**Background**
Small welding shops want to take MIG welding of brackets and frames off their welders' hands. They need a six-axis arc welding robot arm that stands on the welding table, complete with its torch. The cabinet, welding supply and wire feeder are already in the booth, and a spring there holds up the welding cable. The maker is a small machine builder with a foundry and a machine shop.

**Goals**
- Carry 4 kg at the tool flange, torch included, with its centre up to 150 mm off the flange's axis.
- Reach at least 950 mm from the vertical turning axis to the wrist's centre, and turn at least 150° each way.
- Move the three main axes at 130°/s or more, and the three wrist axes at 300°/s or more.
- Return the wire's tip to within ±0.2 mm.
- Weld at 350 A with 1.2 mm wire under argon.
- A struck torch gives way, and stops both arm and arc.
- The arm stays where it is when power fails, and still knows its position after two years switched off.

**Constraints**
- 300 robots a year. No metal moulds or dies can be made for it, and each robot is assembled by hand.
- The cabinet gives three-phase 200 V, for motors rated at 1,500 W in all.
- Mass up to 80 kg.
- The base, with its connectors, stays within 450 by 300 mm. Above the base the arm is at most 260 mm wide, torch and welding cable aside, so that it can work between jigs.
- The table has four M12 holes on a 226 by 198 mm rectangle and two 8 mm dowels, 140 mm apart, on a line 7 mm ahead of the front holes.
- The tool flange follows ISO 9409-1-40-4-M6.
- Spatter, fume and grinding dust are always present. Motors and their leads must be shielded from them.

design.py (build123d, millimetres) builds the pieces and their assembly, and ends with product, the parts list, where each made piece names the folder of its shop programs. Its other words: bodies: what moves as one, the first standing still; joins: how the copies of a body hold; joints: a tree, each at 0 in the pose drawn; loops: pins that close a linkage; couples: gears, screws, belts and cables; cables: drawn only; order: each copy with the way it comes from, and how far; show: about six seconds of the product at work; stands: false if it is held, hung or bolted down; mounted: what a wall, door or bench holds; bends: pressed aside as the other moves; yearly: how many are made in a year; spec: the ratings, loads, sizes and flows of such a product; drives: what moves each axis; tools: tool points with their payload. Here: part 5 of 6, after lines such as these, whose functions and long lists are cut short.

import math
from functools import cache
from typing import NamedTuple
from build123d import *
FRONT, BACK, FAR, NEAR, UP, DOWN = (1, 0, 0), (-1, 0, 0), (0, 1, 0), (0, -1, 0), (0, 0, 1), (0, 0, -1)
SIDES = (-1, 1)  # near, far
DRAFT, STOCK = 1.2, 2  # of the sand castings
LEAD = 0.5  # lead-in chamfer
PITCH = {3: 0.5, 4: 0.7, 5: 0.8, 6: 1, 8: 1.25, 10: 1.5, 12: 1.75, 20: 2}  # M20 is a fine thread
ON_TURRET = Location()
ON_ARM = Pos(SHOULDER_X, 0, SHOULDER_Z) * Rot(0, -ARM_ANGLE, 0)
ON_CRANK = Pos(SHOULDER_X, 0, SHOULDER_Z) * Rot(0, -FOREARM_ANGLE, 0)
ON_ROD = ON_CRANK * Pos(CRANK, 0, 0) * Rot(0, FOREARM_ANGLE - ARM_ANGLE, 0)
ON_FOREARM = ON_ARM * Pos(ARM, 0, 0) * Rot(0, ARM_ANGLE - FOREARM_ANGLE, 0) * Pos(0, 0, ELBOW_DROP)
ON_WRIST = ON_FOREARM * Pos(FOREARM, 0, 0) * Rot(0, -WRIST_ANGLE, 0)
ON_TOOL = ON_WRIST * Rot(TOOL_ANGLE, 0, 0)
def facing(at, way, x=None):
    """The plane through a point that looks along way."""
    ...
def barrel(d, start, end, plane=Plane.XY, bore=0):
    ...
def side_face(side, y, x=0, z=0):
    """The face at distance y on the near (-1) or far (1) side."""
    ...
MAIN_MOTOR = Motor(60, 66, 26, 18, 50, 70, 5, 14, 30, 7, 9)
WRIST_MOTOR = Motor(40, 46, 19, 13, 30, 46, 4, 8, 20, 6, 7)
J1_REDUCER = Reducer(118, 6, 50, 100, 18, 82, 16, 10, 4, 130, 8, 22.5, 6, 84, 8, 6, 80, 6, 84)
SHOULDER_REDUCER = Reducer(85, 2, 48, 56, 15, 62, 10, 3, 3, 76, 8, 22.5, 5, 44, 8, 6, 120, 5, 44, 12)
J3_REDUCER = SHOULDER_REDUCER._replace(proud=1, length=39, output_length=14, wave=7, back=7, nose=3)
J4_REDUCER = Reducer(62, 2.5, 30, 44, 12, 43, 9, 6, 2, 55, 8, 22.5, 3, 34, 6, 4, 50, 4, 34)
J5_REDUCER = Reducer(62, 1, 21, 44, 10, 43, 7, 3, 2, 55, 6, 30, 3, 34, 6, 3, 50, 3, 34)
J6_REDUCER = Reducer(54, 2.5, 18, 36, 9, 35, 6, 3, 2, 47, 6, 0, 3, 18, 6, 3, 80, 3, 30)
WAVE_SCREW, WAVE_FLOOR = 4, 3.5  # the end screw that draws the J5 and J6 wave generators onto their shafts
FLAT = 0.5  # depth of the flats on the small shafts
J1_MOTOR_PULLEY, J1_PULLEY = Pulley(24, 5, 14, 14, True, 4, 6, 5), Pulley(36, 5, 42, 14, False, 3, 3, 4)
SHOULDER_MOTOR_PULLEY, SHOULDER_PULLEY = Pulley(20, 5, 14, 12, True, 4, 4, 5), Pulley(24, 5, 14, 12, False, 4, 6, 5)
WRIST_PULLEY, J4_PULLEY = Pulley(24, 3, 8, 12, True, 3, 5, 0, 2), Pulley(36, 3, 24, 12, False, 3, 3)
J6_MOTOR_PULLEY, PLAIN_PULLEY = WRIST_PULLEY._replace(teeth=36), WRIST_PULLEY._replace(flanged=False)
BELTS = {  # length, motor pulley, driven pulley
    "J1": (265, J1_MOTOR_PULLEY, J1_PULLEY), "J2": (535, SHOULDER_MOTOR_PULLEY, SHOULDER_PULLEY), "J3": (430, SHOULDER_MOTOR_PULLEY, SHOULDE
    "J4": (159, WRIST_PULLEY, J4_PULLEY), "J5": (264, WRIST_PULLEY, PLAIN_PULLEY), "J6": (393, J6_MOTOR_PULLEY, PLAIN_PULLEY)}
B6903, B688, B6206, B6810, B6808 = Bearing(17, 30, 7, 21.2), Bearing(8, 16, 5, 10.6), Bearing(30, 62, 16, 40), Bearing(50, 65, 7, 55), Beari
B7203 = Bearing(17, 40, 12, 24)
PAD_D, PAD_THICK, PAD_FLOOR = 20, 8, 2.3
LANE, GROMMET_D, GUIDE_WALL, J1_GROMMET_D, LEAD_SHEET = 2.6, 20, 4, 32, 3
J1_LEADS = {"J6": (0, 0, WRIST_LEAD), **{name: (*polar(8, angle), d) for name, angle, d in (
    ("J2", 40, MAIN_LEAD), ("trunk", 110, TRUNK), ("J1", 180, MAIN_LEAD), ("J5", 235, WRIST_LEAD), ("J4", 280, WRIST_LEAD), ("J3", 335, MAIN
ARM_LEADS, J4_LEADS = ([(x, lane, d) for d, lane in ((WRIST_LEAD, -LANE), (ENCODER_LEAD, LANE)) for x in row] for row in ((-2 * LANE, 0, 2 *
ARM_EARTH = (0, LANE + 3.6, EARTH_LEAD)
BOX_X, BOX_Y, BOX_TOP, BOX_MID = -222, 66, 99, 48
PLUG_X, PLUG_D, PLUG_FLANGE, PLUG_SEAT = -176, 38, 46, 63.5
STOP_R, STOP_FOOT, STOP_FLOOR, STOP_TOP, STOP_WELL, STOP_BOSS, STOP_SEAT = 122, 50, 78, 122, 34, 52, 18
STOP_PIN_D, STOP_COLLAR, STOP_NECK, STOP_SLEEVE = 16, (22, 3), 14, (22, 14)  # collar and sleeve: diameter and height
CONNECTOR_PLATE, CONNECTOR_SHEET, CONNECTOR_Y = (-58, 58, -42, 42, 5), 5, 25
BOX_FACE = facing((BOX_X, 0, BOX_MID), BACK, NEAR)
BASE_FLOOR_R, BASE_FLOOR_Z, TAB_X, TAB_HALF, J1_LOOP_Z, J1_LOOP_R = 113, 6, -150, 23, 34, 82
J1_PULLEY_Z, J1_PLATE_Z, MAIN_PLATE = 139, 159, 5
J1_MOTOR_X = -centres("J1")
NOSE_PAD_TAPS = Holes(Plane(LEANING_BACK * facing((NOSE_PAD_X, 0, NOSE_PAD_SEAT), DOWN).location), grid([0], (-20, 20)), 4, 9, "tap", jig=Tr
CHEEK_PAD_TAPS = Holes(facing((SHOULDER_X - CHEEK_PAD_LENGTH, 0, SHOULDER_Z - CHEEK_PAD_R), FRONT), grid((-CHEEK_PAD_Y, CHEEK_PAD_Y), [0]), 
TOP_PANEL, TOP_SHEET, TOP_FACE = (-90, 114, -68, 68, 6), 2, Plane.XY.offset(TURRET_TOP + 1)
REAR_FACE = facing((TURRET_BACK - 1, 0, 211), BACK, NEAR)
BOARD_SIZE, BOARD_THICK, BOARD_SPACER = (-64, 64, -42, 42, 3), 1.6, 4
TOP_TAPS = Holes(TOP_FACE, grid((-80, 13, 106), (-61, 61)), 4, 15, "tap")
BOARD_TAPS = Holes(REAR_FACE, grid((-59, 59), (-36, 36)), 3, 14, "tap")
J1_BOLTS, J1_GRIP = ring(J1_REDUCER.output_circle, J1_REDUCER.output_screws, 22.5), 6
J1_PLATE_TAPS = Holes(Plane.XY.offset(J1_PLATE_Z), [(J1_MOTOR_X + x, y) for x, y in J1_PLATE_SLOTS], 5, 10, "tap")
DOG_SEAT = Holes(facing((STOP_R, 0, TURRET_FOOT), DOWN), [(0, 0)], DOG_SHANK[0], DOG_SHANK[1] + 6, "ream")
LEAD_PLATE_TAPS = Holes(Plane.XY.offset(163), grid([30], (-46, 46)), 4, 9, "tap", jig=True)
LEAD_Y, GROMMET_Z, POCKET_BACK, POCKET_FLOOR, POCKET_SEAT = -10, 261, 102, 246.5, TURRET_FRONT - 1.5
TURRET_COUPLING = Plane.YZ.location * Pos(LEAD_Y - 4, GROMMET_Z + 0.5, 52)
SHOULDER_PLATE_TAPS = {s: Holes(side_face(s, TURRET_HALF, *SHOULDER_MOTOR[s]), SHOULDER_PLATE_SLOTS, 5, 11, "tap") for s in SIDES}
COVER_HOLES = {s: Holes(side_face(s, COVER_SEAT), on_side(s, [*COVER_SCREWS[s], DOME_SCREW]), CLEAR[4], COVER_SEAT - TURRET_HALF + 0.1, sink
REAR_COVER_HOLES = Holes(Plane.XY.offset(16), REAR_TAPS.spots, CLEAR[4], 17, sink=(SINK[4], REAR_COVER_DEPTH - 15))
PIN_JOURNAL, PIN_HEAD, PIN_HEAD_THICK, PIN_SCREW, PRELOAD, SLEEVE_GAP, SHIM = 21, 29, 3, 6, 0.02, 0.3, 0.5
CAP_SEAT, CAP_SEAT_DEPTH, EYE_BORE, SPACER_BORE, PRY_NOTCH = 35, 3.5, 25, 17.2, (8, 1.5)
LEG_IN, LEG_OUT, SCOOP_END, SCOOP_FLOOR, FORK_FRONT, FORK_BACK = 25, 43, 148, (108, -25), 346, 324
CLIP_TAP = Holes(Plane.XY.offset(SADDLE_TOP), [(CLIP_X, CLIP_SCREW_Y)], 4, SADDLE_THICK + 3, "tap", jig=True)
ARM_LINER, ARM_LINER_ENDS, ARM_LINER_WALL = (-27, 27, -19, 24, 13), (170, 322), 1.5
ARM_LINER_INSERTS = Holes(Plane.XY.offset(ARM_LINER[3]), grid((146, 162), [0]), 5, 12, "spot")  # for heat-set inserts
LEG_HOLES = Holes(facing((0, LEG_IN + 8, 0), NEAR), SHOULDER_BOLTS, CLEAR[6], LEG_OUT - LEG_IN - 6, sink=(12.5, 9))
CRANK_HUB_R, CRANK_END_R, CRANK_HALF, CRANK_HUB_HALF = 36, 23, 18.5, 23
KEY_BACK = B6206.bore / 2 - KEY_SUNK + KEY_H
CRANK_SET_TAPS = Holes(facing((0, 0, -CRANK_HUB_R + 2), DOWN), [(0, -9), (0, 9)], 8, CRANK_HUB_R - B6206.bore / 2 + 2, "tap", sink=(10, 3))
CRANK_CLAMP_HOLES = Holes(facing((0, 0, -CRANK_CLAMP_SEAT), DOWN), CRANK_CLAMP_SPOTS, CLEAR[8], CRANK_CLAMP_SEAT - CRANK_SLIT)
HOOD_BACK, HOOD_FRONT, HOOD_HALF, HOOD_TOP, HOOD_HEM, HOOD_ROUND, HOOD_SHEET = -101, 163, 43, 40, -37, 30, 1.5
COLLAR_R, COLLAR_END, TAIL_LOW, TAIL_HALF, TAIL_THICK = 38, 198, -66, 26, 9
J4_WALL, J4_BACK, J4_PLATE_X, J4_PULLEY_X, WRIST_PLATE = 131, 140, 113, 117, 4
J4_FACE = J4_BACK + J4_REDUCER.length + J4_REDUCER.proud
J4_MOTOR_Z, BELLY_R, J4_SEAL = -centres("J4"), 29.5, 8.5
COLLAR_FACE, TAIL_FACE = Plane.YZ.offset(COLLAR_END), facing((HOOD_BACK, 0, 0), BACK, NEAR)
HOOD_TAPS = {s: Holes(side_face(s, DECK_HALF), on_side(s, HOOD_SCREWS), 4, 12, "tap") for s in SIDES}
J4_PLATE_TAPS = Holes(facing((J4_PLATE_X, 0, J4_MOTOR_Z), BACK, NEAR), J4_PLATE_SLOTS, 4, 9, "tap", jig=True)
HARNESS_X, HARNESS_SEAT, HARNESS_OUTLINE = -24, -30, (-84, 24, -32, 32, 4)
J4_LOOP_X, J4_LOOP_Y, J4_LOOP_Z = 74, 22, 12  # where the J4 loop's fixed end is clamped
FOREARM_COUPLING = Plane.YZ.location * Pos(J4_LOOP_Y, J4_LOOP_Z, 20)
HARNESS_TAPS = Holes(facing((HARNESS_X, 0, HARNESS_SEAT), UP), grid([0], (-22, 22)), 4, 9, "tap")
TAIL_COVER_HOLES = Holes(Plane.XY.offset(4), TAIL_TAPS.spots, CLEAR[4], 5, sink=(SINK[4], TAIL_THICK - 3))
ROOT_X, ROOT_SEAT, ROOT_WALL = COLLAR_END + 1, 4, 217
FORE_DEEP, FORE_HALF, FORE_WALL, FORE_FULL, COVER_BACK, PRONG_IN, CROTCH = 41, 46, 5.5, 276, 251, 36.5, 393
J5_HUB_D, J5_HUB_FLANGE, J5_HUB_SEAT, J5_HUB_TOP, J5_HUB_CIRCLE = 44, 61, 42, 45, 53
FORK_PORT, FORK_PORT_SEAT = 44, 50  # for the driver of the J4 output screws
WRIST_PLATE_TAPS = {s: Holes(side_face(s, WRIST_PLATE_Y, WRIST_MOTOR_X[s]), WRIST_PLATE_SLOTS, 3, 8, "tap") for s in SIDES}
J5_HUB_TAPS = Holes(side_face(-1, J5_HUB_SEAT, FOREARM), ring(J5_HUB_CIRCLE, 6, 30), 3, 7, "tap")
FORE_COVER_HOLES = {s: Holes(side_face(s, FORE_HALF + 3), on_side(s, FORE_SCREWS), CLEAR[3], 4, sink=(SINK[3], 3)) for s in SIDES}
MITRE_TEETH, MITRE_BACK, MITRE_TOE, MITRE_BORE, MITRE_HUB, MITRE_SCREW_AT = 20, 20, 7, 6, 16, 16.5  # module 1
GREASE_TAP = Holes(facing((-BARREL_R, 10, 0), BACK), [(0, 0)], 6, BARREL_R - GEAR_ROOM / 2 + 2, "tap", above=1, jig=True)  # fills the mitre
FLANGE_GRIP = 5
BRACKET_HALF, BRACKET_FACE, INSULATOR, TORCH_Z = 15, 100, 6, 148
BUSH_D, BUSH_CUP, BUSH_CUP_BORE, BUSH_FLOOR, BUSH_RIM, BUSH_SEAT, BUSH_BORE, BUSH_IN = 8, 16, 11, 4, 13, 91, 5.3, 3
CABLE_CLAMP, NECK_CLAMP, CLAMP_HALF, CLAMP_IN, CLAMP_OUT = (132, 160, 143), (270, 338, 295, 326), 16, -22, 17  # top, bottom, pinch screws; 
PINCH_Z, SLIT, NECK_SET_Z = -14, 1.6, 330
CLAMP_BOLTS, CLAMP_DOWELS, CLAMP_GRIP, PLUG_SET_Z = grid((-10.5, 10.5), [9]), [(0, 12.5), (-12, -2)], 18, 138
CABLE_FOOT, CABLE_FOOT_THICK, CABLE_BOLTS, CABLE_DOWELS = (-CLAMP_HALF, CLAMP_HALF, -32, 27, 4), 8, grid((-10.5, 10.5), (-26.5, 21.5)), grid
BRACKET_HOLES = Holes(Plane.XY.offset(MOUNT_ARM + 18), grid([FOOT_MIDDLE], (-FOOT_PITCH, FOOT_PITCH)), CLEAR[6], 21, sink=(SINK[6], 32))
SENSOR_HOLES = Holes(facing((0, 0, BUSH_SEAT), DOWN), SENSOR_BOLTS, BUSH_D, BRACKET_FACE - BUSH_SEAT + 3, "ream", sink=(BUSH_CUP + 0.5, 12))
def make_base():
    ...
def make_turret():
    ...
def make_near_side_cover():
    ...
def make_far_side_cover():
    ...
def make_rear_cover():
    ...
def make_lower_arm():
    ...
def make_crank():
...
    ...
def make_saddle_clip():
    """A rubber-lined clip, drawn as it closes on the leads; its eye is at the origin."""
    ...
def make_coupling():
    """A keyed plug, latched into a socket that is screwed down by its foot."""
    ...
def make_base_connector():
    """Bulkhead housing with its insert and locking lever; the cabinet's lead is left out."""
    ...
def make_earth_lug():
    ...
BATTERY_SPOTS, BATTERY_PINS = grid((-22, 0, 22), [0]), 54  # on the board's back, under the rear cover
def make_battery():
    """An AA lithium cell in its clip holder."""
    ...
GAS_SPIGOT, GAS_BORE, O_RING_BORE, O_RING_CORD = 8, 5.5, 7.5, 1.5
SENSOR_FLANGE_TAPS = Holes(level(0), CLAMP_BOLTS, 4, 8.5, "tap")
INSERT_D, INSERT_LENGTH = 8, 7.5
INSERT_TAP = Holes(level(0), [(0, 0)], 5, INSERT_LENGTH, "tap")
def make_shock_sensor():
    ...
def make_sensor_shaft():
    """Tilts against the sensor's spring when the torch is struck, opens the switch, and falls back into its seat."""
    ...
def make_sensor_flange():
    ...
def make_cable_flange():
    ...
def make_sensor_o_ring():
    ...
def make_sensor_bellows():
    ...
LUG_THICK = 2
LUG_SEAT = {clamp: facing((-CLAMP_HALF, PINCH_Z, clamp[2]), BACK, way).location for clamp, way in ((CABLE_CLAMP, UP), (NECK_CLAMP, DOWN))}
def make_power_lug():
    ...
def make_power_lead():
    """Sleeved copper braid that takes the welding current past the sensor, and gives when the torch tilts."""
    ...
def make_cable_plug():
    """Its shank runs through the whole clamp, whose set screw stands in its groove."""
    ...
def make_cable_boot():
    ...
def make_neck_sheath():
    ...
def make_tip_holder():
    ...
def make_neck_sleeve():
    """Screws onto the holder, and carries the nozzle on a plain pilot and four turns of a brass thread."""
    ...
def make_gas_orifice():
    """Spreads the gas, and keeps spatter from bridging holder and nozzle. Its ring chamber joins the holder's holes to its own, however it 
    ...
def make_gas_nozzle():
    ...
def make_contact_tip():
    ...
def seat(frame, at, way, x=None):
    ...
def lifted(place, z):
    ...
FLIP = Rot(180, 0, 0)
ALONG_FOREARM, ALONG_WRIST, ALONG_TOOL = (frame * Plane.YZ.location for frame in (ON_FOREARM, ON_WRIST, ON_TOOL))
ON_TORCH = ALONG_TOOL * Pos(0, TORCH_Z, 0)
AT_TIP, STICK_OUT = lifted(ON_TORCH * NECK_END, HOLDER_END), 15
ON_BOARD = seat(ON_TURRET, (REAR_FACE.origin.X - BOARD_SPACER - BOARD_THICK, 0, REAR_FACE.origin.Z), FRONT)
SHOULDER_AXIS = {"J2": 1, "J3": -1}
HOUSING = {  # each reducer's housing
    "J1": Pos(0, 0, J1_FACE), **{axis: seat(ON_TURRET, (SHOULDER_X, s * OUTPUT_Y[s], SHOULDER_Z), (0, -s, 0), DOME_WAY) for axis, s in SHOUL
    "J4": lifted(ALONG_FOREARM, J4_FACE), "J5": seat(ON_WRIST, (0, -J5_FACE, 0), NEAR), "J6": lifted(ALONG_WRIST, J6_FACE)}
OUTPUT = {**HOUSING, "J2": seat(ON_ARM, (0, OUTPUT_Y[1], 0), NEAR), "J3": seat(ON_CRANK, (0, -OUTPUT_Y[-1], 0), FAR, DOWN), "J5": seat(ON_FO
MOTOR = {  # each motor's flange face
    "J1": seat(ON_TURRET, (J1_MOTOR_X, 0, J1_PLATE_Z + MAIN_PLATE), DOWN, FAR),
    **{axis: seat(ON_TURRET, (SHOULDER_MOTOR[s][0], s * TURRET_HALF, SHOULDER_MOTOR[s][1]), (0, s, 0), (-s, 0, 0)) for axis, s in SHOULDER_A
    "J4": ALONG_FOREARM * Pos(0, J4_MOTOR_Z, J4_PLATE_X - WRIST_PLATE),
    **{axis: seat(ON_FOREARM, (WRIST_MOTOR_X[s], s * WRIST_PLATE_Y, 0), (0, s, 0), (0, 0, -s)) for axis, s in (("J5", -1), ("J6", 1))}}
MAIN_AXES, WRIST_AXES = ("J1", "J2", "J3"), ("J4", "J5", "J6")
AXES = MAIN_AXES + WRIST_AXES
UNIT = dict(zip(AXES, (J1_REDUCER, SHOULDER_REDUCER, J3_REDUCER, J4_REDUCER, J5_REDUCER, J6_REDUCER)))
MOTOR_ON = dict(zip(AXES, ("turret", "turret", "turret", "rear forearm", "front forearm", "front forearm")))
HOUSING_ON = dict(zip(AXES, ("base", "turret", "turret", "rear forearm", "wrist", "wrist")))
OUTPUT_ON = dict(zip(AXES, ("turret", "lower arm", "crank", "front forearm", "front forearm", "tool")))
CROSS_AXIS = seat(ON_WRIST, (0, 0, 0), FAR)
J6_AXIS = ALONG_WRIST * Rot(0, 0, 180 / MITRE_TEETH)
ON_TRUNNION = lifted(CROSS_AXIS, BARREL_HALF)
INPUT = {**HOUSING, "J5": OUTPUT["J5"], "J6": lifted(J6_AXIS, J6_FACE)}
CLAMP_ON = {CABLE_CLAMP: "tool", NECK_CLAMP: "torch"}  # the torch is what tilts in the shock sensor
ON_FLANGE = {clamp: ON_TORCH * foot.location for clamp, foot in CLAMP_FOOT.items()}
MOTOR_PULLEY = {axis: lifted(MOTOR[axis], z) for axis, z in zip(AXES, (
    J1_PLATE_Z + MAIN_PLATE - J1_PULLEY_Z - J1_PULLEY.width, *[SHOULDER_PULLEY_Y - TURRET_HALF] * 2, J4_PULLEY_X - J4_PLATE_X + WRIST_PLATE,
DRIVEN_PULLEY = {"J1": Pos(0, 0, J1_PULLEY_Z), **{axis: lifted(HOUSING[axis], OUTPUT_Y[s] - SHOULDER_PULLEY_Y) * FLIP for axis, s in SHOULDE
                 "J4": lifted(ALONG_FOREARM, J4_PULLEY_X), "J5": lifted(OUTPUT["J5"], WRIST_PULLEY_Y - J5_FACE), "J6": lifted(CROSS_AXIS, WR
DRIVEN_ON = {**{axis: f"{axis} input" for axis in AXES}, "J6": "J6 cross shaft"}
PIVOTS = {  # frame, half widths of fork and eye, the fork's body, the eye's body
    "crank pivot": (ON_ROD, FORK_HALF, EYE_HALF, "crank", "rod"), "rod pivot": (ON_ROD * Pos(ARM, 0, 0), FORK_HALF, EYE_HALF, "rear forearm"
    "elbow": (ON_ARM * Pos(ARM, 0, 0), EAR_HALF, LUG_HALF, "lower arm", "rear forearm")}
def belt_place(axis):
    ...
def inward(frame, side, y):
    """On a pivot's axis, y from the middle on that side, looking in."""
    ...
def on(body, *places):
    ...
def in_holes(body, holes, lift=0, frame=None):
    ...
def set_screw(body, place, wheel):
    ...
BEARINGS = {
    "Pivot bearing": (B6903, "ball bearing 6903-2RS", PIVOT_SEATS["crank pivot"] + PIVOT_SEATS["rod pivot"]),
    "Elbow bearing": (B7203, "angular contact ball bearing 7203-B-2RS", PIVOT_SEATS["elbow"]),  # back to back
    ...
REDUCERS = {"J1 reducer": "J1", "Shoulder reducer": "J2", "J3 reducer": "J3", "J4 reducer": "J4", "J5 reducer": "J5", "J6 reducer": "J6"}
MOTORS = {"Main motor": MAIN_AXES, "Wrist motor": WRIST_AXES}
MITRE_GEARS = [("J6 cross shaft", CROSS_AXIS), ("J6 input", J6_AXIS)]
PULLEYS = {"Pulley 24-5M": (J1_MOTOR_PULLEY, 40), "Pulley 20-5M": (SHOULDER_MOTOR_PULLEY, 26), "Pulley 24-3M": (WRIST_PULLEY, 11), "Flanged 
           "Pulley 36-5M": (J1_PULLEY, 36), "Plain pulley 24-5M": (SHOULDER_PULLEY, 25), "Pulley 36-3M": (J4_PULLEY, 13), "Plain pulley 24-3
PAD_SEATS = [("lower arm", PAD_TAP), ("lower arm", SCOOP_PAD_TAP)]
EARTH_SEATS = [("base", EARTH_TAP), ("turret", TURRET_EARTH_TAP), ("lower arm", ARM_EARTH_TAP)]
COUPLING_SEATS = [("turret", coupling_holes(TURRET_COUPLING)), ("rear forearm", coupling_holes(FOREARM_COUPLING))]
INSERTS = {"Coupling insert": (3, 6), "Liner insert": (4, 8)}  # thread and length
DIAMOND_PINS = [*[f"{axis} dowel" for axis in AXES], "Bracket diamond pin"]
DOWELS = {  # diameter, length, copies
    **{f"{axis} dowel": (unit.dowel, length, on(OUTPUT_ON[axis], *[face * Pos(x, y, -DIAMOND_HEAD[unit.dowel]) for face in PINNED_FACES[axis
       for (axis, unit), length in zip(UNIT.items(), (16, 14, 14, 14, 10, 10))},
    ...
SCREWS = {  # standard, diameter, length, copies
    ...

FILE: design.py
    **{f"{axis} output screw": ("ISO10644" if axis == "J2" else "ISO4762", UNIT[axis].output_screw, length, in_holes(OUTPUT_ON[axis], output_taps(UNIT[axis]), grip, OUTPUT[axis]))
       for axis, length, grip in zip(AXES, (16, 20, 12, 50, 14, 12), (J1_GRIP, LEG_OUT - LEG_HOLES.plane.origin.Y, 3, ROOT_WALL - STOCK - J4_FACE, J5_STEP, FLANGE_GRIP))},

    "Wave generator screw": ("ISO10642", WAVE_SCREW, 12, [(f"{axis} input", INPUT[axis] * wave_screw_seat(UNIT[axis]).location) for axis in ("J5", "J6")]),
    "Main motor screw": ("ISO4762", 5, 12, [copy for axis in MAIN_AXES for copy in on("turret", *[MOTOR[axis] * Pos(x, y, -MAIN_MOTOR.flange) * FLIP for x, y in motor_bolts(MAIN_MOTOR)])]),
    "Wrist motor screw": ("ISO4762", 4, 10, [copy for axis in WRIST_AXES for copy in on(MOTOR_ON[axis], *[MOTOR[axis] * Pos(x, y, -WRIST_MOTOR.flange) * FLIP for x, y in motor_bolts(WRIST_MOTOR)])]),
    "Main plate screw": ("ISO10644", 5, 14, [copy for taps in (J1_PLATE_TAPS, SHOULDER_PLATE_TAPS[1], SHOULDER_PLATE_TAPS[-1]) for copy in in_holes("turret", taps, MAIN_PLATE)]),
    "J4 plate screw": ("ISO4762", 4, 10, in_holes("rear forearm", J4_PLATE_TAPS, WRIST_PLATE)),
    "Wrist plate screw": ("ISO4762", 3, 10, [copy for s in SIDES for copy in in_holes("front forearm", WRIST_PLATE_TAPS[s], WRIST_PLATE)]),
    "Long pulley set screw": ("ISO4026", 4, 6, set_screw("J1 rotor", MOTOR_PULLEY["J1"], J1_MOTOR_PULLEY) + [copy for axis in SHOULDER_AXIS for copy in set_screw(f"{axis} input", DRIVEN_PULLEY[axis], SHOULDER_PULLEY)]),
    "Short pulley set screw": ("ISO4026", 4, 4, [copy for axis in SHOULDER_AXIS for copy in set_screw(f"{axis} rotor", MOTOR_PULLEY[axis], SHOULDER_MOTOR_PULLEY)]),
    "J1 pulley set screw": ("ISO4026", J1_PULLEY.screw, J1_PULLEY.screw_length, set_screw("J1 input", DRIVEN_PULLEY["J1"], J1_PULLEY)),
    "J4 pulley set screw": ("ISO4026", 3, 3, set_screw("J4 input", DRIVEN_PULLEY["J4"], J4_PULLEY)),
    "Wrist set screw": ("ISO4026", 3, 5, [copy for axis in WRIST_AXES for copy in set_screw(f"{axis} rotor", MOTOR_PULLEY[axis], WRIST_PULLEY)]
                        + [copy for axis in ("J5", "J6") for copy in set_screw(DRIVEN_ON[axis], DRIVEN_PULLEY[axis], WRIST_PULLEY)]
                        + [(body, seat(place, (MITRE_BORE / 2 - FLAT + 5, 0, MITRE_SCREW_AT), FRONT)) for body, place in MITRE_GEARS]),
    "Crank set screw": ("ISO4026", 8, 12, in_holes("crank", CRANK_SET_TAPS, KEY_BACK + 12 - CRANK_HUB_R + 2)),
    "Crank clamp screw": ("ISO4762", 8, 30, in_holes("crank", CRANK_CLAMP_HOLES)),
    "Pin screw": ("ISO10642", PIN_SCREW, 16, [(body, inward(frame, 1, fork - CAP_SEAT_DEPTH - SLEEVE_TOP) * FLIP) for frame, fork, _, body, _ in PIVOTS.values()]),
    "Pad screw": ("ISO7380", 4, 10, [copy for body, taps in (*PAD_SEATS, ("turret", NOSE_PAD_TAPS), ("turret", CHEEK_PAD_TAPS)) for copy in in_holes(body, taps, PAD_FLOOR)]),
    "Side cover screw": ("ISO4762", 4, 35, [copy for s in SIDES for copy in in_holes("turret", COVER_HOLES[s])[:-1]]),
    "Dome screw": ("ISO4762", 4, 12, [in_holes("turret", COVER_HOLES[s])[-1] for s in SIDES]),
    "Rear cover screw": ("ISO4762", 4, 25, in_holes("turret", REAR_COVER_HOLES, 0, REAR_FACE.location)),
    "Top panel screw": ("ISO7380", 4, 8, in_holes("turret", TOP_TAPS, TOP_SHEET)),
    "Board screw": ("ISO4762", 3, 12, in_holes("turret", BOARD_TAPS, BOARD_SPACER + BOARD_THICK)),
    "Hood screw": ("ISO7380", 4, 8, [copy for s in SIDES for copy in in_holes("rear forearm", HOOD_TAPS[s], HOOD_SHEET)]),
    "Harness screw": ("ISO7380", 4, 12, in_holes("rear forearm", HARNESS_TAPS, GUIDE_WALL)),
    "Tail cover screw": ("ISO4762", 4, 10, in_holes("rear forearm", TAIL_COVER_HOLES, 0, ON_FOREARM * TAIL_FACE.location)),
    "Forearm cover screw": ("ISO7380", 3, 8, [copy for s in SIDES for copy in in_holes("front forearm", FORE_COVER_HOLES[s])]),
    "J5 hub screw": ("ISO7380", 3, 8, in_holes("front forearm", J5_HUB_TAPS, J5_HUB_TOP - J5_HUB_SEAT)),
    "Trunnion screw": ("ISO4762", 3, 12, in_holes("wrist", TRUNNION_HOLES[0], 0, ON_TRUNNION)),
    "Nose screw": ("ISO4762", 3, 16, in_holes("wrist", NOSE_HOLES[0], 0, ALONG_WRIST)),
    "Grease plug": ("ISO4026", 6, 8, in_holes("wrist", GREASE_TAP, -LEAD)),
    "Mount screw": ("ISO4762", 6, 30, in_holes("tool", MOUNT_HOLES, 0, ALONG_TOOL)),
    "Mount clip screw": ("ISO4762", 6, 6, in_holes("tool", MOUNT_SPARE_TAP, 0, ALONG_TOOL)),
    "Bracket screw": ("ISO4762", 6, 30, in_holes("tool", BRACKET_HOLES)),
    "Sensor screw": ("ISO10644", 5, 35, in_holes("tool", SENSOR_HOLES, BUSH_FLOOR)),
    "Clamp screw": ("ISO4762", 4, 25, in_holes("torch", SENSOR_FLANGE_TAPS, CLAMP_GRIP, ON_FLANGE[NECK_CLAMP])),
    "Foot screw": ("ISO4762", INSERT_TAP.d, 14, on("tool", *[ON_FLANGE[CABLE_CLAMP] * Pos(x, y, CABLE_FOOT_THICK) for x, y in CABLE_BOLTS])),
    "Clamp set screw": ("ISO4026", 4, 8, in_holes("tool", CLAMP_SET_TAP[CABLE_CLAMP], -1, ON_TORCH) + in_holes("torch", CLAMP_SET_TAP[NECK_CLAMP], 0, ON_TORCH)),
    "Pinch screw": ("ISO4762", 6, 30, [*[(body, lifted(ON_TORCH * LUG_SEAT[clamp], LUG_THICK)) for clamp, body in CLAMP_ON.items()], ("torch", seat(ON_TORCH, (CLAMP_HALF, PINCH_Z, NECK_CLAMP[3]), FRONT))])}

COPIES = {
    "Base": on("base", Location()), "Neck cover": on("base", Location()),
    "Stop pin": on("base", Pos(-STOP_R, 0, STOP_FLOOR)), "Stop sleeve": on("base", Pos(-STOP_R, 0, STOP_FLOOR + STOP_SHOULDER)), "Stop dog": in_holes("turret", DOG_SEAT),
    "Earth lug": [copy for body, tap in EARTH_SEATS for copy in in_holes(body, tap)],
    "Base floor": on("base", Pos(0, 0, BASE_FLOOR_Z - LEAD_SHEET)), "J1 lead plate": on("turret", LEAD_PLATE_TAPS.plane.location),
    "J1 grommet": [("base", facing((TAB_X, 0, J1_LOOP_Z), FRONT, DOWN).location), ("turret", lifted(LEAD_PLATE_TAPS.plane.location, LEAD_SHEET))],
    "Blanking plug": on("base", *[side_face(s, PLUG_SEAT, PLUG_X, BOX_MID).location for s in SIDES]),
    "Connector plate": on("base", BOX_FACE.location),
    "Base connector": on("base", *[BOX_FACE.location * Pos(s * CONNECTOR_Y, 0, CONNECTOR_SHEET) for s in SIDES]),
    "J1 cable tube": on("base", lifted(HOUSING["J1"], J1_TUBE_TAPS.plane.origin.Z)),
    **{name: on("turret", ON_TURRET) for name in ("Turret", "Near side cover", "Far side cover")},
    "Rear cover": on("turret", REAR_FACE.location), "Top panel": on("turret", TOP_FACE.location),
    "Lead pocket": on("turret", ON_TURRET), "Grommet": on("turret", seat(ON_TURRET, (POCKET_BACK + GUIDE_WALL, LEAD_Y, GROMMET_Z), FRONT)),
    "Turret coupling": on("turret", TURRET_COUPLING), "Forearm coupling": on("rear forearm", ON_FOREARM * FOREARM_COUPLING),
    "Saddle liner": on("lower arm", ON_ARM), "Saddle clip": in_holes("lower arm", CLIP_TAP), "Arm liner": on("lower arm", ON_ARM),
    "Coupling insert": [copy for body, holes in COUPLING_SEATS for copy in in_holes(body, holes)], "Liner insert": in_holes("lower arm", ARM_LINER_INSERTS),
    "Battery board": on("turret", ON_BOARD), "Battery": on("turret", *[ON_BOARD * Pos(x, y) * FLIP for x, y in BATTERY_SPOTS]), "Board spacer": in_holes("turret", BOARD_TAPS),
    "J1 motor plate": on("turret", Pos(J1_MOTOR_X, 0, J1_PLATE_Z)), "Shoulder motor plate": on("turret", MOTOR["J2"], MOTOR["J3"]),
    "J4 motor plate": on("rear forearm", MOTOR["J4"]), "Wrist motor plate": on("front forearm", *[MOTOR[axis] * Rot(0, 0, 90) for axis in ("J5", "J6")]),
    "Lower arm": on("lower arm", ON_ARM), "Arm pad": [copy for body, taps in PAD_SEATS for copy in in_holes(body, taps)], "Nose pad": on("turret", NOSE_PAD_TAPS.plane.location), "Cheek pad": in_holes("turret", CHEEK_PAD_TAPS),
    "Crank": on("crank", ON_CRANK), "Crank shaft": on("crank", OUTPUT["J3"]), "Crank key": on("crank", OUTPUT["J3"]), "Rod": on("rod", ON_ROD),
    **{name: [(body, inward(frame, side, fork - CAP_SEAT_DEPTH)) for frame, fork, _, body, _ in map(PIVOTS.get, pivots)]
       for name, side, pivots in (("Rod pin", -1, ["crank pivot", "rod pivot"]), ("Elbow pin", -1, ["elbow"]), ("Pin sleeve", 1, PIVOTS))},
    **{name: [(body, inward(frame, s, fork) * FLIP) for frame, fork, _, body, _ in map(PIVOTS.get, pivots) for s in SIDES] for name, pivots in (("Rod cap", ["crank pivot", "rod pivot"]), ("Elbow cap", ["elbow"]))},
    **{name: [(body, inward(frame, -1, 0)) for frame, _, _, body, _ in map(PIVOTS.get, pivots)] for name, pivots in (("Rod spacer", ["crank pivot", "rod pivot"]), ("Elbow spacer", ["elbow"]))},
    **{name: [(body, inward(frame, 1, eye - its.width)) for frame, _, eye, _, body in map(PIVOTS.get, pivots)] for name, its, pivots in (("Rod shim", B6903, ["crank pivot", "rod pivot"]), ("Elbow shim", B7203, ["elbow"]))},
    "Harness plate": on("rear forearm", ON_FOREARM), "Loop grommet": on("rear forearm", seat(ON_FOREARM, (J4_LOOP_X, J4_LOOP_Y, J4_LOOP_Z), FRONT, NEAR)),
    "Elbow grommet": [("rear forearm", seat(ON_FOREARM, (HARNESS_X, 0, HARNESS_SEAT + GUIDE_WALL), UP, FAR)), ("lower arm", seat(ON_ARM, (ARM_LINER_ENDS[0] + GUIDE_WALL, 0, 0), FRONT))],
    "Rear forearm": on("rear forearm", ON_FOREARM), "Forearm hood": on("rear forearm", ON_FOREARM), "Tail cover": on("rear forearm", ON_FOREARM * TAIL_FACE.location),
    "Collar seal": on("rear forearm", lifted(ALONG_FOREARM, COLLAR_END) * FLIP),
    "J4 shaft": on("front forearm", OUTPUT["J4"]), "J4 cable tube": on("front forearm", OUTPUT["J4"]),
    **{name: on("front forearm", ON_FOREARM) for name in ("Front forearm", "Near forearm cover", "Far forearm cover")},
    "Root grommet": on("front forearm", lifted(ALONG_FOREARM, ROOT_WALL - STOCK)), "Fork plug": on("front forearm", lifted(ALONG_FOREARM, CROTCH)), "J5 hub": on("front forearm", OUTPUT["J5"]), "J5 input shaft": on("J5 input", OUTPUT["J5"]),
    "Wrist body": on("wrist", ON_WRIST), "Wrist nose": on("wrist", ALONG_WRIST), "Wrist trunnion": on("wrist", ON_TRUNNION),
    "J6 cross shaft": on("J6 cross shaft", CROSS_AXIS), "J6 input shaft": on("J6 input", J6_AXIS), "Mitre gear": MITRE_GEARS,
    "Tool flange": on("tool", OUTPUT["J6"]), "Tool mount": on("tool", ALONG_TOOL),
    "Torch bracket": on("tool", ON_TOOL), "Sensor insulator": on("tool", lifted(ON_TOOL, BRACKET_FACE)), "Sensor bush": in_holes("tool", SENSOR_HOLES),
    "Power lug": [(body, ON_TORCH * LUG_SEAT[clamp]) for clamp, body in CLAMP_ON.items()],
    "Sensor flange": on("torch", ON_FLANGE[NECK_CLAMP]), "Cable flange": on("tool", ON_FLANGE[CABLE_CLAMP]), "Flange insert": on("tool", *[ON_FLANGE[CABLE_CLAMP] * Pos(x, y) for x, y in CABLE_BOLTS]),
    "Sensor O-ring": [(body, lifted(ON_FLANGE[clamp], GAS_SPIGOT / 2)) for clamp, body in CLAMP_ON.items()],
    **{name: on("tool", ON_TORCH) for name in ("Shock sensor", "Sensor bellows", "Cable clamp", "Power lead", "Cable plug", "Cable boot")},
    **{name: on("torch", ON_TORCH) for name in ("Sensor shaft", "Neck clamp", "Torch neck", "Neck sheath")},
    **{name: on("torch", ON_TORCH * NECK_END) for name in ("Neck sleeve", "Tip holder", "Gas orifice", "Gas nozzle")}, "Contact tip": on("torch", AT_TIP),
    **{f"{name} {part}": [(f"{axis} rotor" if part == "rotor" else MOTOR_ON[axis], MOTOR[axis]) for axis in axes] for name, axes in MOTORS.items() for part in ("stator", "rotor", "brake", "encoder")},
    **{f"{name} {part}": on(HOUSING_ON[axis], HOUSING[axis]) for name, axis in REDUCERS.items() for part in ("housing", "seal")},
    **{f"{name} flexspline": on(OUTPUT_ON[axis], OUTPUT[axis]) for name, axis in REDUCERS.items()},
    **{f"{name} wave generator": on(f"{axis} input", INPUT[axis]) for name, axis in REDUCERS.items()},
    **{name: [(f"{axis} rotor", MOTOR_PULLEY[axis]) for axis in AXES if BELTS[axis][1] == wheel] + [(DRIVEN_ON[axis], DRIVEN_PULLEY[axis]) for axis in AXES if BELTS[axis][2] == wheel] for name, (wheel, _) in PULLEYS.items()},
    **{f"{axis} belt": on(MOTOR_ON[axis], belt_place(axis)) for axis in AXES},
    **{f"{name} outer ring": [(outer, place) for place, outer, _ in seats] for name, (_, _, seats) in BEARINGS.items()},
    **{f"{name} inner ring": [(inner, place) for place, _, inner in seats] for name, (_, _, seats) in BEARINGS.items()},
    **{name: row[-1] for name, row in (DOWELS | SCREWS).items()}}


def copies(name, piece):
    return [place * piece for _, place in COPIES[name]]


def screws(name):
    return copies(name, screw(*SCREWS[name][:3]))


def dowels(name):
    return copies(name, (diamond_pin if name in DIAMOND_PINS else dowel)(*DOWELS[name][:2]))


if __name__ == "__main__":
    assembly = Compound(children=[
        *copies("Base", make_base()),  # Base
        *copies("Neck cover", make_neck_cover()),  # Neck cover
        *copies("Stop pin", make_stop_pin()),  # Stop pin
        *copies("Stop sleeve", barrel(STOP_SLEEVE[0], 0, STOP_SLEEVE[1], bore=STOP_NECK - 0.3)),  # Stop sleeve
        *copies("Stop dog", make_stop_dog()),  # Stop dog
        *copies("Blanking plug", blanking_plug(PLUG_D, PLUG_FLANGE)),  # Blanking plug
        *copies("Connector plate", make_connector_plate()),  # Connector plate
        *copies("Base connector", make_base_connector()),  # Base connector
        *copies("Earth lug", make_earth_lug()),  # Earth lug
        *copies("J1 cable tube", make_j1_cable_tube()),  # J1 cable tube
        *copies("Base floor", make_base_floor()),  # Base floor
        *copies("J1 lead plate", make_j1_lead_plate()),  # J1 lead plate
        *copies("J1 grommet", grommet(J1_GROMMET_D, LEAD_SHEET, J1_LEADS.values())),  # J1 grommet
        *copies("Turret", make_turret()),  # Turret
        *copies("Near side cover", make_near_side_cover()),  # Near side cover
        *copies("Far side cover", make_far_side_cover()),  # Far side cover
        *copies("Rear cover", make_rear_cover()),  # Rear cover
        *copies("Top panel", make_top_panel()),  # Top panel
        *copies("Lead pocket", make_lead_pocket()),  # Lead pocket
        *copies("Grommet", grommet(GROMMET_D, GUIDE_WALL, [*ARM_LEADS, ARM_EARTH])),  # Grommet
        *copies("Turret coupling", make_coupling()),  # Turret coupling
        *copies("Battery board", make_battery_board()),  # Battery board
        *copies("Battery", make_battery()),  # Battery
        *copies("Board spacer", barrel(6, 0, BOARD_SPACER, bore=3.2)),  # Board spacer
        *copies("J1 motor plate", make_j1_motor_plate()),  # J1 motor plate
        *copies("Shoulder motor plate", make_shoulder_motor_plate()),  # Shoulder motor plate
        *copies("Lower arm", make_lower_arm()),  # Lower arm
        *copies("Arm pad", make_arm_pad()),  # Arm pad
        *copies("Nose pad", make_nose_pad()),  # Nose pad
        *copies("Cheek pad", make_cheek_pad()),  # Cheek pad
        *copies("Saddle liner", make_saddle_liner()),  # Saddle liner
        *copies("Saddle clip", make_saddle_clip()),  # Saddle clip
        *copies("Arm liner", make_arm_liner()),  # Arm liner
        *copies("Liner insert", heat_insert(*INSERTS["Liner insert"])),  # Liner insert
        *copies("Coupling insert", heat_insert(*INSERTS["Coupling insert"])),  # Coupling insert
        *copies("Crank", make_crank()),  # Crank
        *copies("Crank shaft", make_crank_shaft()),  # Crank shaft
        *copies("Crank key", make_crank_key()),  # Crank key
        *copies("Rod", make_rod()),  # Rod

        *copies("Rod pin", make_rod_pin()),  # Rod pin
        *copies("Elbow pin", make_elbow_pin()),  # Elbow pin
        *copies("Pin sleeve", make_pin_sleeve()),  # Pin sleeve
        *copies("Rod spacer", make_rod_spacer()),  # Rod spacer
        *copies("Elbow spacer", make_elbow_spacer()),  # Elbow spacer
        *copies("Rod shim", shim(B6903)),  # Rod shim
        *copies("Elbow shim", shim(B7203)),  # Elbow shim
        *copies("Rod cap", make_rod_cap()),  # Rod cap
        *copies("Elbow cap", make_elbow_cap()),  # Elbow cap
        *copies("Rear forearm", make_rear_forearm()),  # Rear forearm
        *copies("Forearm hood", make_forearm_hood()),  # Forearm hood
        *copies("Tail cover", make_tail_cover()),  # Tail cover
        *copies("Harness plate", make_harness_plate()),  # Harness plate
        *copies("Elbow grommet", grommet(GROMMET_D, GUIDE_WALL, ARM_LEADS)),  # Elbow grommet
        *copies("Loop grommet", grommet(GROMMET_D, GUIDE_WALL, J4_LEADS)),  # Loop grommet
        *copies("Forearm coupling", make_coupling()),  # Forearm coupling
        *copies("J4 motor plate", make_j4_motor_plate()),  # J4 motor plate
        *copies("Collar seal", lip_seal(B6810.bore, B6810.d, J4_SEAL - 0.5)),  # Collar seal
        *copies("J4 shaft", make_j4_shaft()),  # J4 shaft
        *copies("J4 cable tube", make_j4_cable_tube()),  # J4 cable tube
        *copies("Front forearm", make_front_forearm()),  # Front forearm
        *copies("Root grommet", make_root_grommet()),  # Root grommet
        *copies("Fork plug", blanking_plug(FORK_PORT, FORK_PORT_SEAT - 1)),  # Fork plug
        *copies("Near forearm cover", make_near_forearm_cover()),  # Near forearm cover
        *copies("Far forearm cover", make_far_forearm_cover()),  # Far forearm cover
        *copies("Wrist motor plate", make_wrist_motor_plate()),  # Wrist motor plate
        *copies("J5 hub", make_j5_hub()),  # J5 hub
        *copies("J5 input shaft", make_j5_input_shaft()),  # J5 input shaft
        *copies("Wrist body", make_wrist_body()),  # Wrist body
        *copies("Wrist nose", make_wrist_nose()),  # Wrist nose
        *copies("Wrist trunnion", make_wrist_trunnion()),  # Wrist trunnion
        *copies("J6 cross shaft", make_j6_cross_shaft()),  # J6 cross shaft
        *copies("J6 input shaft", make_j6_input_shaft()),  # J6 input shaft
        *copies("Mitre gear", make_mitre_gear()),  # Mitre gear
        *copies("Tool flange", make_tool_flange()),  # Tool flange
        *copies("Tool mount", make_tool_mount()),  # Tool mount
        *copies("Torch bracket", make_torch_bracket()),  # Torch bracket
        *copies("Sensor insulator", make_sensor_insulator()),  # Sensor insulator
        *copies("Sensor bush", make_sensor_bush()),  # Sensor bush
        *copies("Shock sensor", make_shock_sensor()),  # Shock sensor
        *copies("Sensor shaft", make_sensor_shaft()),  # Sensor shaft
        *copies("Sensor flange", make_sensor_flange()),  # Sensor flange
        *copies("Cable flange", make_cable_flange()),  # Cable flange
        *copies("Flange insert", barrel(INSERT_D, -INSERT_LENGTH, 0, bore=INSERT_TAP.d)),  # Flange insert
        *copies("Sensor bellows", make_sensor_bellows()),  # Sensor bellows
        *copies("Sensor O-ring", make_sensor_o_ring()),  # Sensor O-ring
        *copies("Cable clamp", make_cable_clamp()),  # Cable clamp
        *copies("Neck clamp", make_neck_clamp()),  # Neck clamp
        *copies("Power lead", make_power_lead()),  # Power lead
        *copies("Power lug", make_power_lug()),  # Power lug
        *copies("Cable plug", make_cable_plug()),  # Cable plug
        *copies("Cable boot", make_cable_boot()),  # Cable boot
        *copies("Torch neck", make_torch_neck()),  # Torch neck
        *copies("Neck sheath", make_neck_sheath()),  # Neck sheath
        *copies("Neck sleeve", make_neck_sleeve()),  # Neck sleeve
        *copies("Tip holder", make_tip_holder()),  # Tip holder
        *copies("Gas orifice", make_gas_orifice()),  # Gas orifice
        *copies("Gas nozzle", make_gas_nozzle()),  # Gas nozzle
        *copies("Contact tip", make_contact_tip()),  # Contact tip
        *copies("Main motor stator", motor_stator(MAIN_MOTOR)),  # Main motor stator
        *copies("Main motor rotor", motor_rotor(MAIN_MOTOR)),  # Main motor rotor
        *copies("Main motor brake", motor_brake(MAIN_MOTOR)),  # Main motor brake
        *copies("Main motor encoder", motor_encoder(MAIN_MOTOR)),  # Main motor encoder
        *copies("Wrist motor stator", motor_stator(WRIST_MOTOR)),  # Wrist motor stator
        *copies("Wrist motor rotor", motor_rotor(WRIST_MOTOR)),  # Wrist motor rotor
        *copies("Wrist motor brake", motor_brake(WRIST_MOTOR)),  # Wrist motor brake
        *copies("Wrist motor encoder", motor_encoder(WRIST_MOTOR)),  # Wrist motor encoder
        *copies("J1 reducer housing", reducer_housing(J1_REDUCER)),  # J1 reducer housing
        *copies("J1 reducer flexspline", reducer_output(J1_REDUCER)),  # J1 reducer flexspline
        *copies("J1 reducer wave generator", wave_generator(J1_REDUCER)),  # J1 reducer wave generator
        *copies("J1 reducer seal", reducer_seal(J1_REDUCER)),  # J1 reducer seal
        *copies("Shoulder reducer housing", reducer_housing(SHOULDER_REDUCER)),  # Shoulder reducer housing
        *copies("Shoulder reducer flexspline", reducer_output(SHOULDER_REDUCER)),  # Shoulder reducer flexspline
        *copies("Shoulder reducer wave generator", wave_generator(SHOULDER_REDUCER)),  # Shoulder reducer wave generator
        *copies("Shoulder reducer seal", reducer_seal(SHOULDER_REDUCER)),  # Shoulder reducer seal
        *copies("J3 reducer housing", reducer_housing(J3_REDUCER)),  # J3 reducer housing
        *copies("J3 reducer flexspline", reducer_output(J3_REDUCER)),  # J3 reducer flexspline
        *copies("J3 reducer wave generator", wave_generator(J3_REDUCER)),  # J3 reducer wave generator
        *copies("J3 reducer seal", reducer_seal(J3_REDUCER)),  # J3 reducer seal
        *copies("J4 reducer housing", reducer_housing(J4_REDUCER)),  # J4 reducer housing
        *copies("J4 reducer flexspline", reducer_output(J4_REDUCER)),  # J4 reducer flexspline
        *copies("J4 reducer wave generator", wave_generator(J4_REDUCER)),  # J4 reducer wave generator
        *copies("J4 reducer seal", reducer_seal(J4_REDUCER)),  # J4 reducer seal
        *copies("J5 reducer housing", reducer_housing(J5_REDUCER)),  # J5 reducer housing
        *copies("J5 reducer flexspline", reducer_output(J5_REDUCER)),  # J5 reducer flexspline
        *copies("J5 reducer wave generator", wave_generator(J5_REDUCER)),  # J5 reducer wave generator
        *copies("J5 reducer seal", reducer_seal(J5_REDUCER)),  # J5 reducer seal
        *copies("J6 reducer housing", reducer_housing(J6_REDUCER)),  # J6 reducer housing
        *copies("J6 reducer flexspline", reducer_output(J6_REDUCER)),  # J6 reducer flexspline
        *copies("J6 reducer wave generator", wave_generator(J6_REDUCER)),  # J6 reducer wave generator
        *copies("J6 reducer seal", reducer_seal(J6_REDUCER)),  # J6 reducer seal
        *copies("Pulley 24-5M", pulley(J1_MOTOR_PULLEY)),  # Pulley 24-5M
        *copies("Pulley 20-5M", pulley(SHOULDER_MOTOR_PULLEY)),  # Pulley 20-5M
        *copies("Pulley 36-5M", pulley(J1_PULLEY)),  # Pulley 36-5M
        *copies("Pulley 36-3M", pulley(J4_PULLEY)),  # Pulley 36-3M
        *copies("Pulley 24-3M", pulley(WRIST_PULLEY)),  # Pulley 24-3M
        *copies("Flanged pulley 36-3M", pulley(J6_MOTOR_PULLEY)),  # Flanged pulley 36-3M
        *copies("Plain pulley 24-5M", pulley(SHOULDER_PULLEY)),  # Plain pulley 24-5M
        *copies("Plain pulley 24-3M", pulley(PLAIN_PULLEY)),  # Plain pulley 24-3M
        *copies("J1 belt", belt("J1")),  # J1 belt
        *copies("J2 belt", belt("J2")),  # J2 belt
        *copies("J3 belt", belt("J3")),  # J3 belt
        *copies("J4 belt", belt("J4")),  # J4 belt
        *copies("J5 belt", belt("J5")),  # J5 belt
        *copies("J6 belt", belt("J6")),  # J6 belt
        *copies("Pivot bearing inner ring", inner_ring(B6903)),  # Pivot bearing inner ring
        *copies("Pivot bearing outer ring", outer_ring(B6903)),  # Pivot bearing outer ring
        *copies("Elbow bearing inner ring", inner_ring(B7203)),  # Elbow bearing inner ring
        *copies("Elbow bearing outer ring", outer_ring(B7203)),  # Elbow bearing outer ring
        *copies("Wrist shaft bearing inner ring", inner_ring(B688)),  # Wrist shaft bearing inner ring
        *copies("Wrist shaft bearing outer ring", outer_ring(B688)),  # Wrist shaft bearing outer ring
        *copies("Shoulder bearing inner ring", inner_ring(B6206)),  # Shoulder bearing inner ring
        *copies("Shoulder bearing outer ring", outer_ring(B6206)),  # Shoulder bearing outer ring
        *copies("Collar bearing inner ring", inner_ring(B6810)),  # Collar bearing inner ring
        *copies("Collar bearing outer ring", outer_ring(B6810)),  # Collar bearing outer ring
        *copies("Prong bearing inner ring", inner_ring(B6808)),  # Prong bearing inner ring
        *copies("Prong bearing outer ring", outer_ring(B6808)),  # Prong bearing outer ring
        *dowels("J1 dowel"),  # J1 dowel
        *dowels("J2 dowel"),  # J2 dowel
        *dowels("J3 dowel"),  # J3 dowel
        *dowels("J4 dowel"),  # J4 dowel
        *dowels("J5 dowel"),  # J5 dowel
        *dowels("J6 dowel"),  # J6 dowel
        *dowels("Tool dowel"),  # Tool dowel
        *dowels("Bracket dowel"),  # Bracket dowel
        *dowels("Bracket diamond pin"),  # Bracket diamond pin
        *dowels("Clamp dowel"),  # Clamp dowel
        *dowels("Foot dowel"),  # Foot dowel
        *dowels("Neck key"),  # Neck key
        *screws("Earth screw"),  # Earth screw
        *screws("Floor screw"),  # Floor screw
        *screws("Dog set screw"),  # Dog set screw
        *screws("Lead plate screw"),  # Lead plate screw
        *screws("Pocket screw"),  # Pocket screw
        *screws("Saddle screw"),  # Saddle screw
        *screws("Liner screw"),  # Liner screw
        *screws("Coupling screw"),  # Coupling screw
        *screws("Neck screw"),  # Neck screw
        *screws("Connector plate screw"),  # Connector plate screw
        *screws("Connector screw"),  # Connector screw
        *screws("J1 tube screw"),  # J1 tube screw
        *screws("J1 housing screw"),  # J1 housing screw
        *screws("J2 housing screw"),  # J2 housing screw
        *screws("J3 housing screw"),  # J3 housing screw
        *screws("J4 housing screw"),  # J4 housing screw
        *screws("J5 housing screw"),  # J5 housing screw
        *screws("J6 housing screw"),  # J6 housing screw
        *screws("J1 output screw"),  # J1 output screw
        *screws("J2 output screw"),  # J2 output screw
        *screws("J3 output screw"),  # J3 output screw
        *screws("J4 output screw"),  # J4 output screw
        *screws("J5 output screw"),  # J5 output screw
        *screws("J6 output screw"),  # J6 output screw
        *screws("Wave generator screw"),  # Wave generator screw
        *screws("Main motor screw"),  # Main motor screw
        *screws("Wrist motor screw"),  # Wrist motor screw
        *screws("Main plate screw"),  # Main plate screw
        *screws("J4 plate screw"),  # J4 plate screw
        *screws("Wrist plate screw"),  # Wrist plate screw
        *screws("Long pulley set screw"),  # Long pulley set screw
        *screws("Short pulley set screw"),  # Short pulley set screw
        *screws("J1 pulley set screw"),  # J1 pulley set screw
        *screws("J4 pulley set screw"),  # J4 pulley set screw
        *screws("Wrist set screw"),  # Wrist set screw
        *screws("Crank set screw"),  # Crank set screw
        *screws("Crank clamp screw"),  # Crank clamp screw
        *screws("Pin screw"),  # Pin screw
        *screws("Pad screw"),  # Pad screw
        *screws("Side cover screw"),  # Side cover screw
        *screws("Dome screw"),  # Dome screw
        *screws("Rear cover screw"),  # Rear cover screw
        *screws("Top panel screw"),  # Top panel screw
        *screws("Board screw"),  # Board screw
        *screws("Hood screw"),  # Hood screw
        *screws("Harness screw"),  # Harness screw
        *screws("Tail cover screw"),  # Tail cover screw
        *screws("Forearm cover screw"),  # Forearm cover screw
        *screws("J5 hub screw"),  # J5 hub screw
        *screws("Trunnion screw"),  # Trunnion screw
        *screws("Nose screw"),  # Nose screw
        *screws("Grease plug"),  # Grease plug
        *screws("Mount screw"),  # Mount screw
        *screws("Mount clip screw"),  # Mount clip screw
        *screws("Bracket screw"),  # Bracket screw
        *screws("Sensor screw"),  # Sensor screw
        *screws("Clamp screw"),  # Clamp screw
        *screws("Foot screw"),  # Foot screw
        *screws("Clamp set screw"),  # Clamp set screw
        *screws("Pinch screw"),  # Pinch screw
    ])


# ---------------------------------------------------------------- the product
ORANGE, GREY, A356, STEEL = "#ff7d0a paint", "#6f6c66 paint", "aluminium A356", "steel C45"


def every(name, *numbers):
    return [f"{name}-{k}" for k in numbers or range(1, len(COPIES[name]) + 1)]


def one(name, number=1):
    return f"{name}-{number}"


def point(frame, *at):
    return list((frame * Pos(*at)).position)


def way(frame, along=UP):
    return list((frame * Pos(along)).position - frame.position)


class Stud(NamedTuple):
    """An outside thread that runs down from z = top."""
    d: int
    length: float
    top: float = 0

    def threads(self):
        return [{"male": True, "d": self.d, "pitch": PITCH[self.d], "from": [0, 0, self.top], "to": [0, 0, self.top - self.length]}]


def made(name, material, finish, *taps):
    piece = {"folder": name.lower().replace(" ", "_"), "material": material, "finish": finish}
    return {name: {**piece, "threads": [thread for holes in taps for thread in holes.threads()]} if taps else piece}


def bought(name, sold_as, finish, grams, material="steel", taps=()):
    threads = [thread for holes in taps for thread in holes.threads()]
    return {name: {"bought": sold_as, "finish": finish, "material": material, "grams": grams, **({"threads": threads} if threads else {})}}


def motor_parts(name, sold_as, grams):
    finishes = ("black paint", "steel", "dark grey paint", "black plastic")
    return {key: piece for part, finish, g in zip(("stator", "rotor", "brake", "encoder"), finishes, grams) for key, piece in bought(f"{name} {part}", sold_as, finish, g).items()}


def reducer_parts(name, size, grams, taps=()):
    unit = UNIT[REDUCERS[name]]
    sold_as = f"strain wave reducer size {size}, {unit.ratio}:1, with crossed roller bearing"
    return {**bought(f"{name} housing", sold_as, "blackened steel", grams[0], taps=taps), **bought(f"{name} flexspline", sold_as, "steel", grams[1], taps=[output_taps(unit)]),
            **bought(f"{name} wave generator", sold_as, "steel", grams[2]), **bought(f"{name} seal", sold_as, "black rubber", grams[3], "rubber NBR")}


def screw_piece(name, standard, d, length):
    if standard != "ISO10644":
        return {name: {"bought": f"{standard} M{d}x{length}"}}
    return bought(name, f"socket cap screw M{d} x {length} with captive washer, ISO 10644", "steel", round(d * d * (length + 12) / 150, 1), taps=[Stud(d, length - WASHER[d][1])])


SENSOR, BRAID = "torch shock sensor with normally closed switch, and insulating flanges with moulded-in steel inserts", "copper braid 50 mm2 in a rubber sleeve, with two lugs"
BEARING_GRAMS = {"Pivot bearing": (6, 12), "Elbow bearing": (22, 42), "Wrist shaft bearing": (1.3, 2.7), "Shoulder bearing": (70, 130), "Collar bearing": (20, 32), "Prong bearing": (13, 20)}
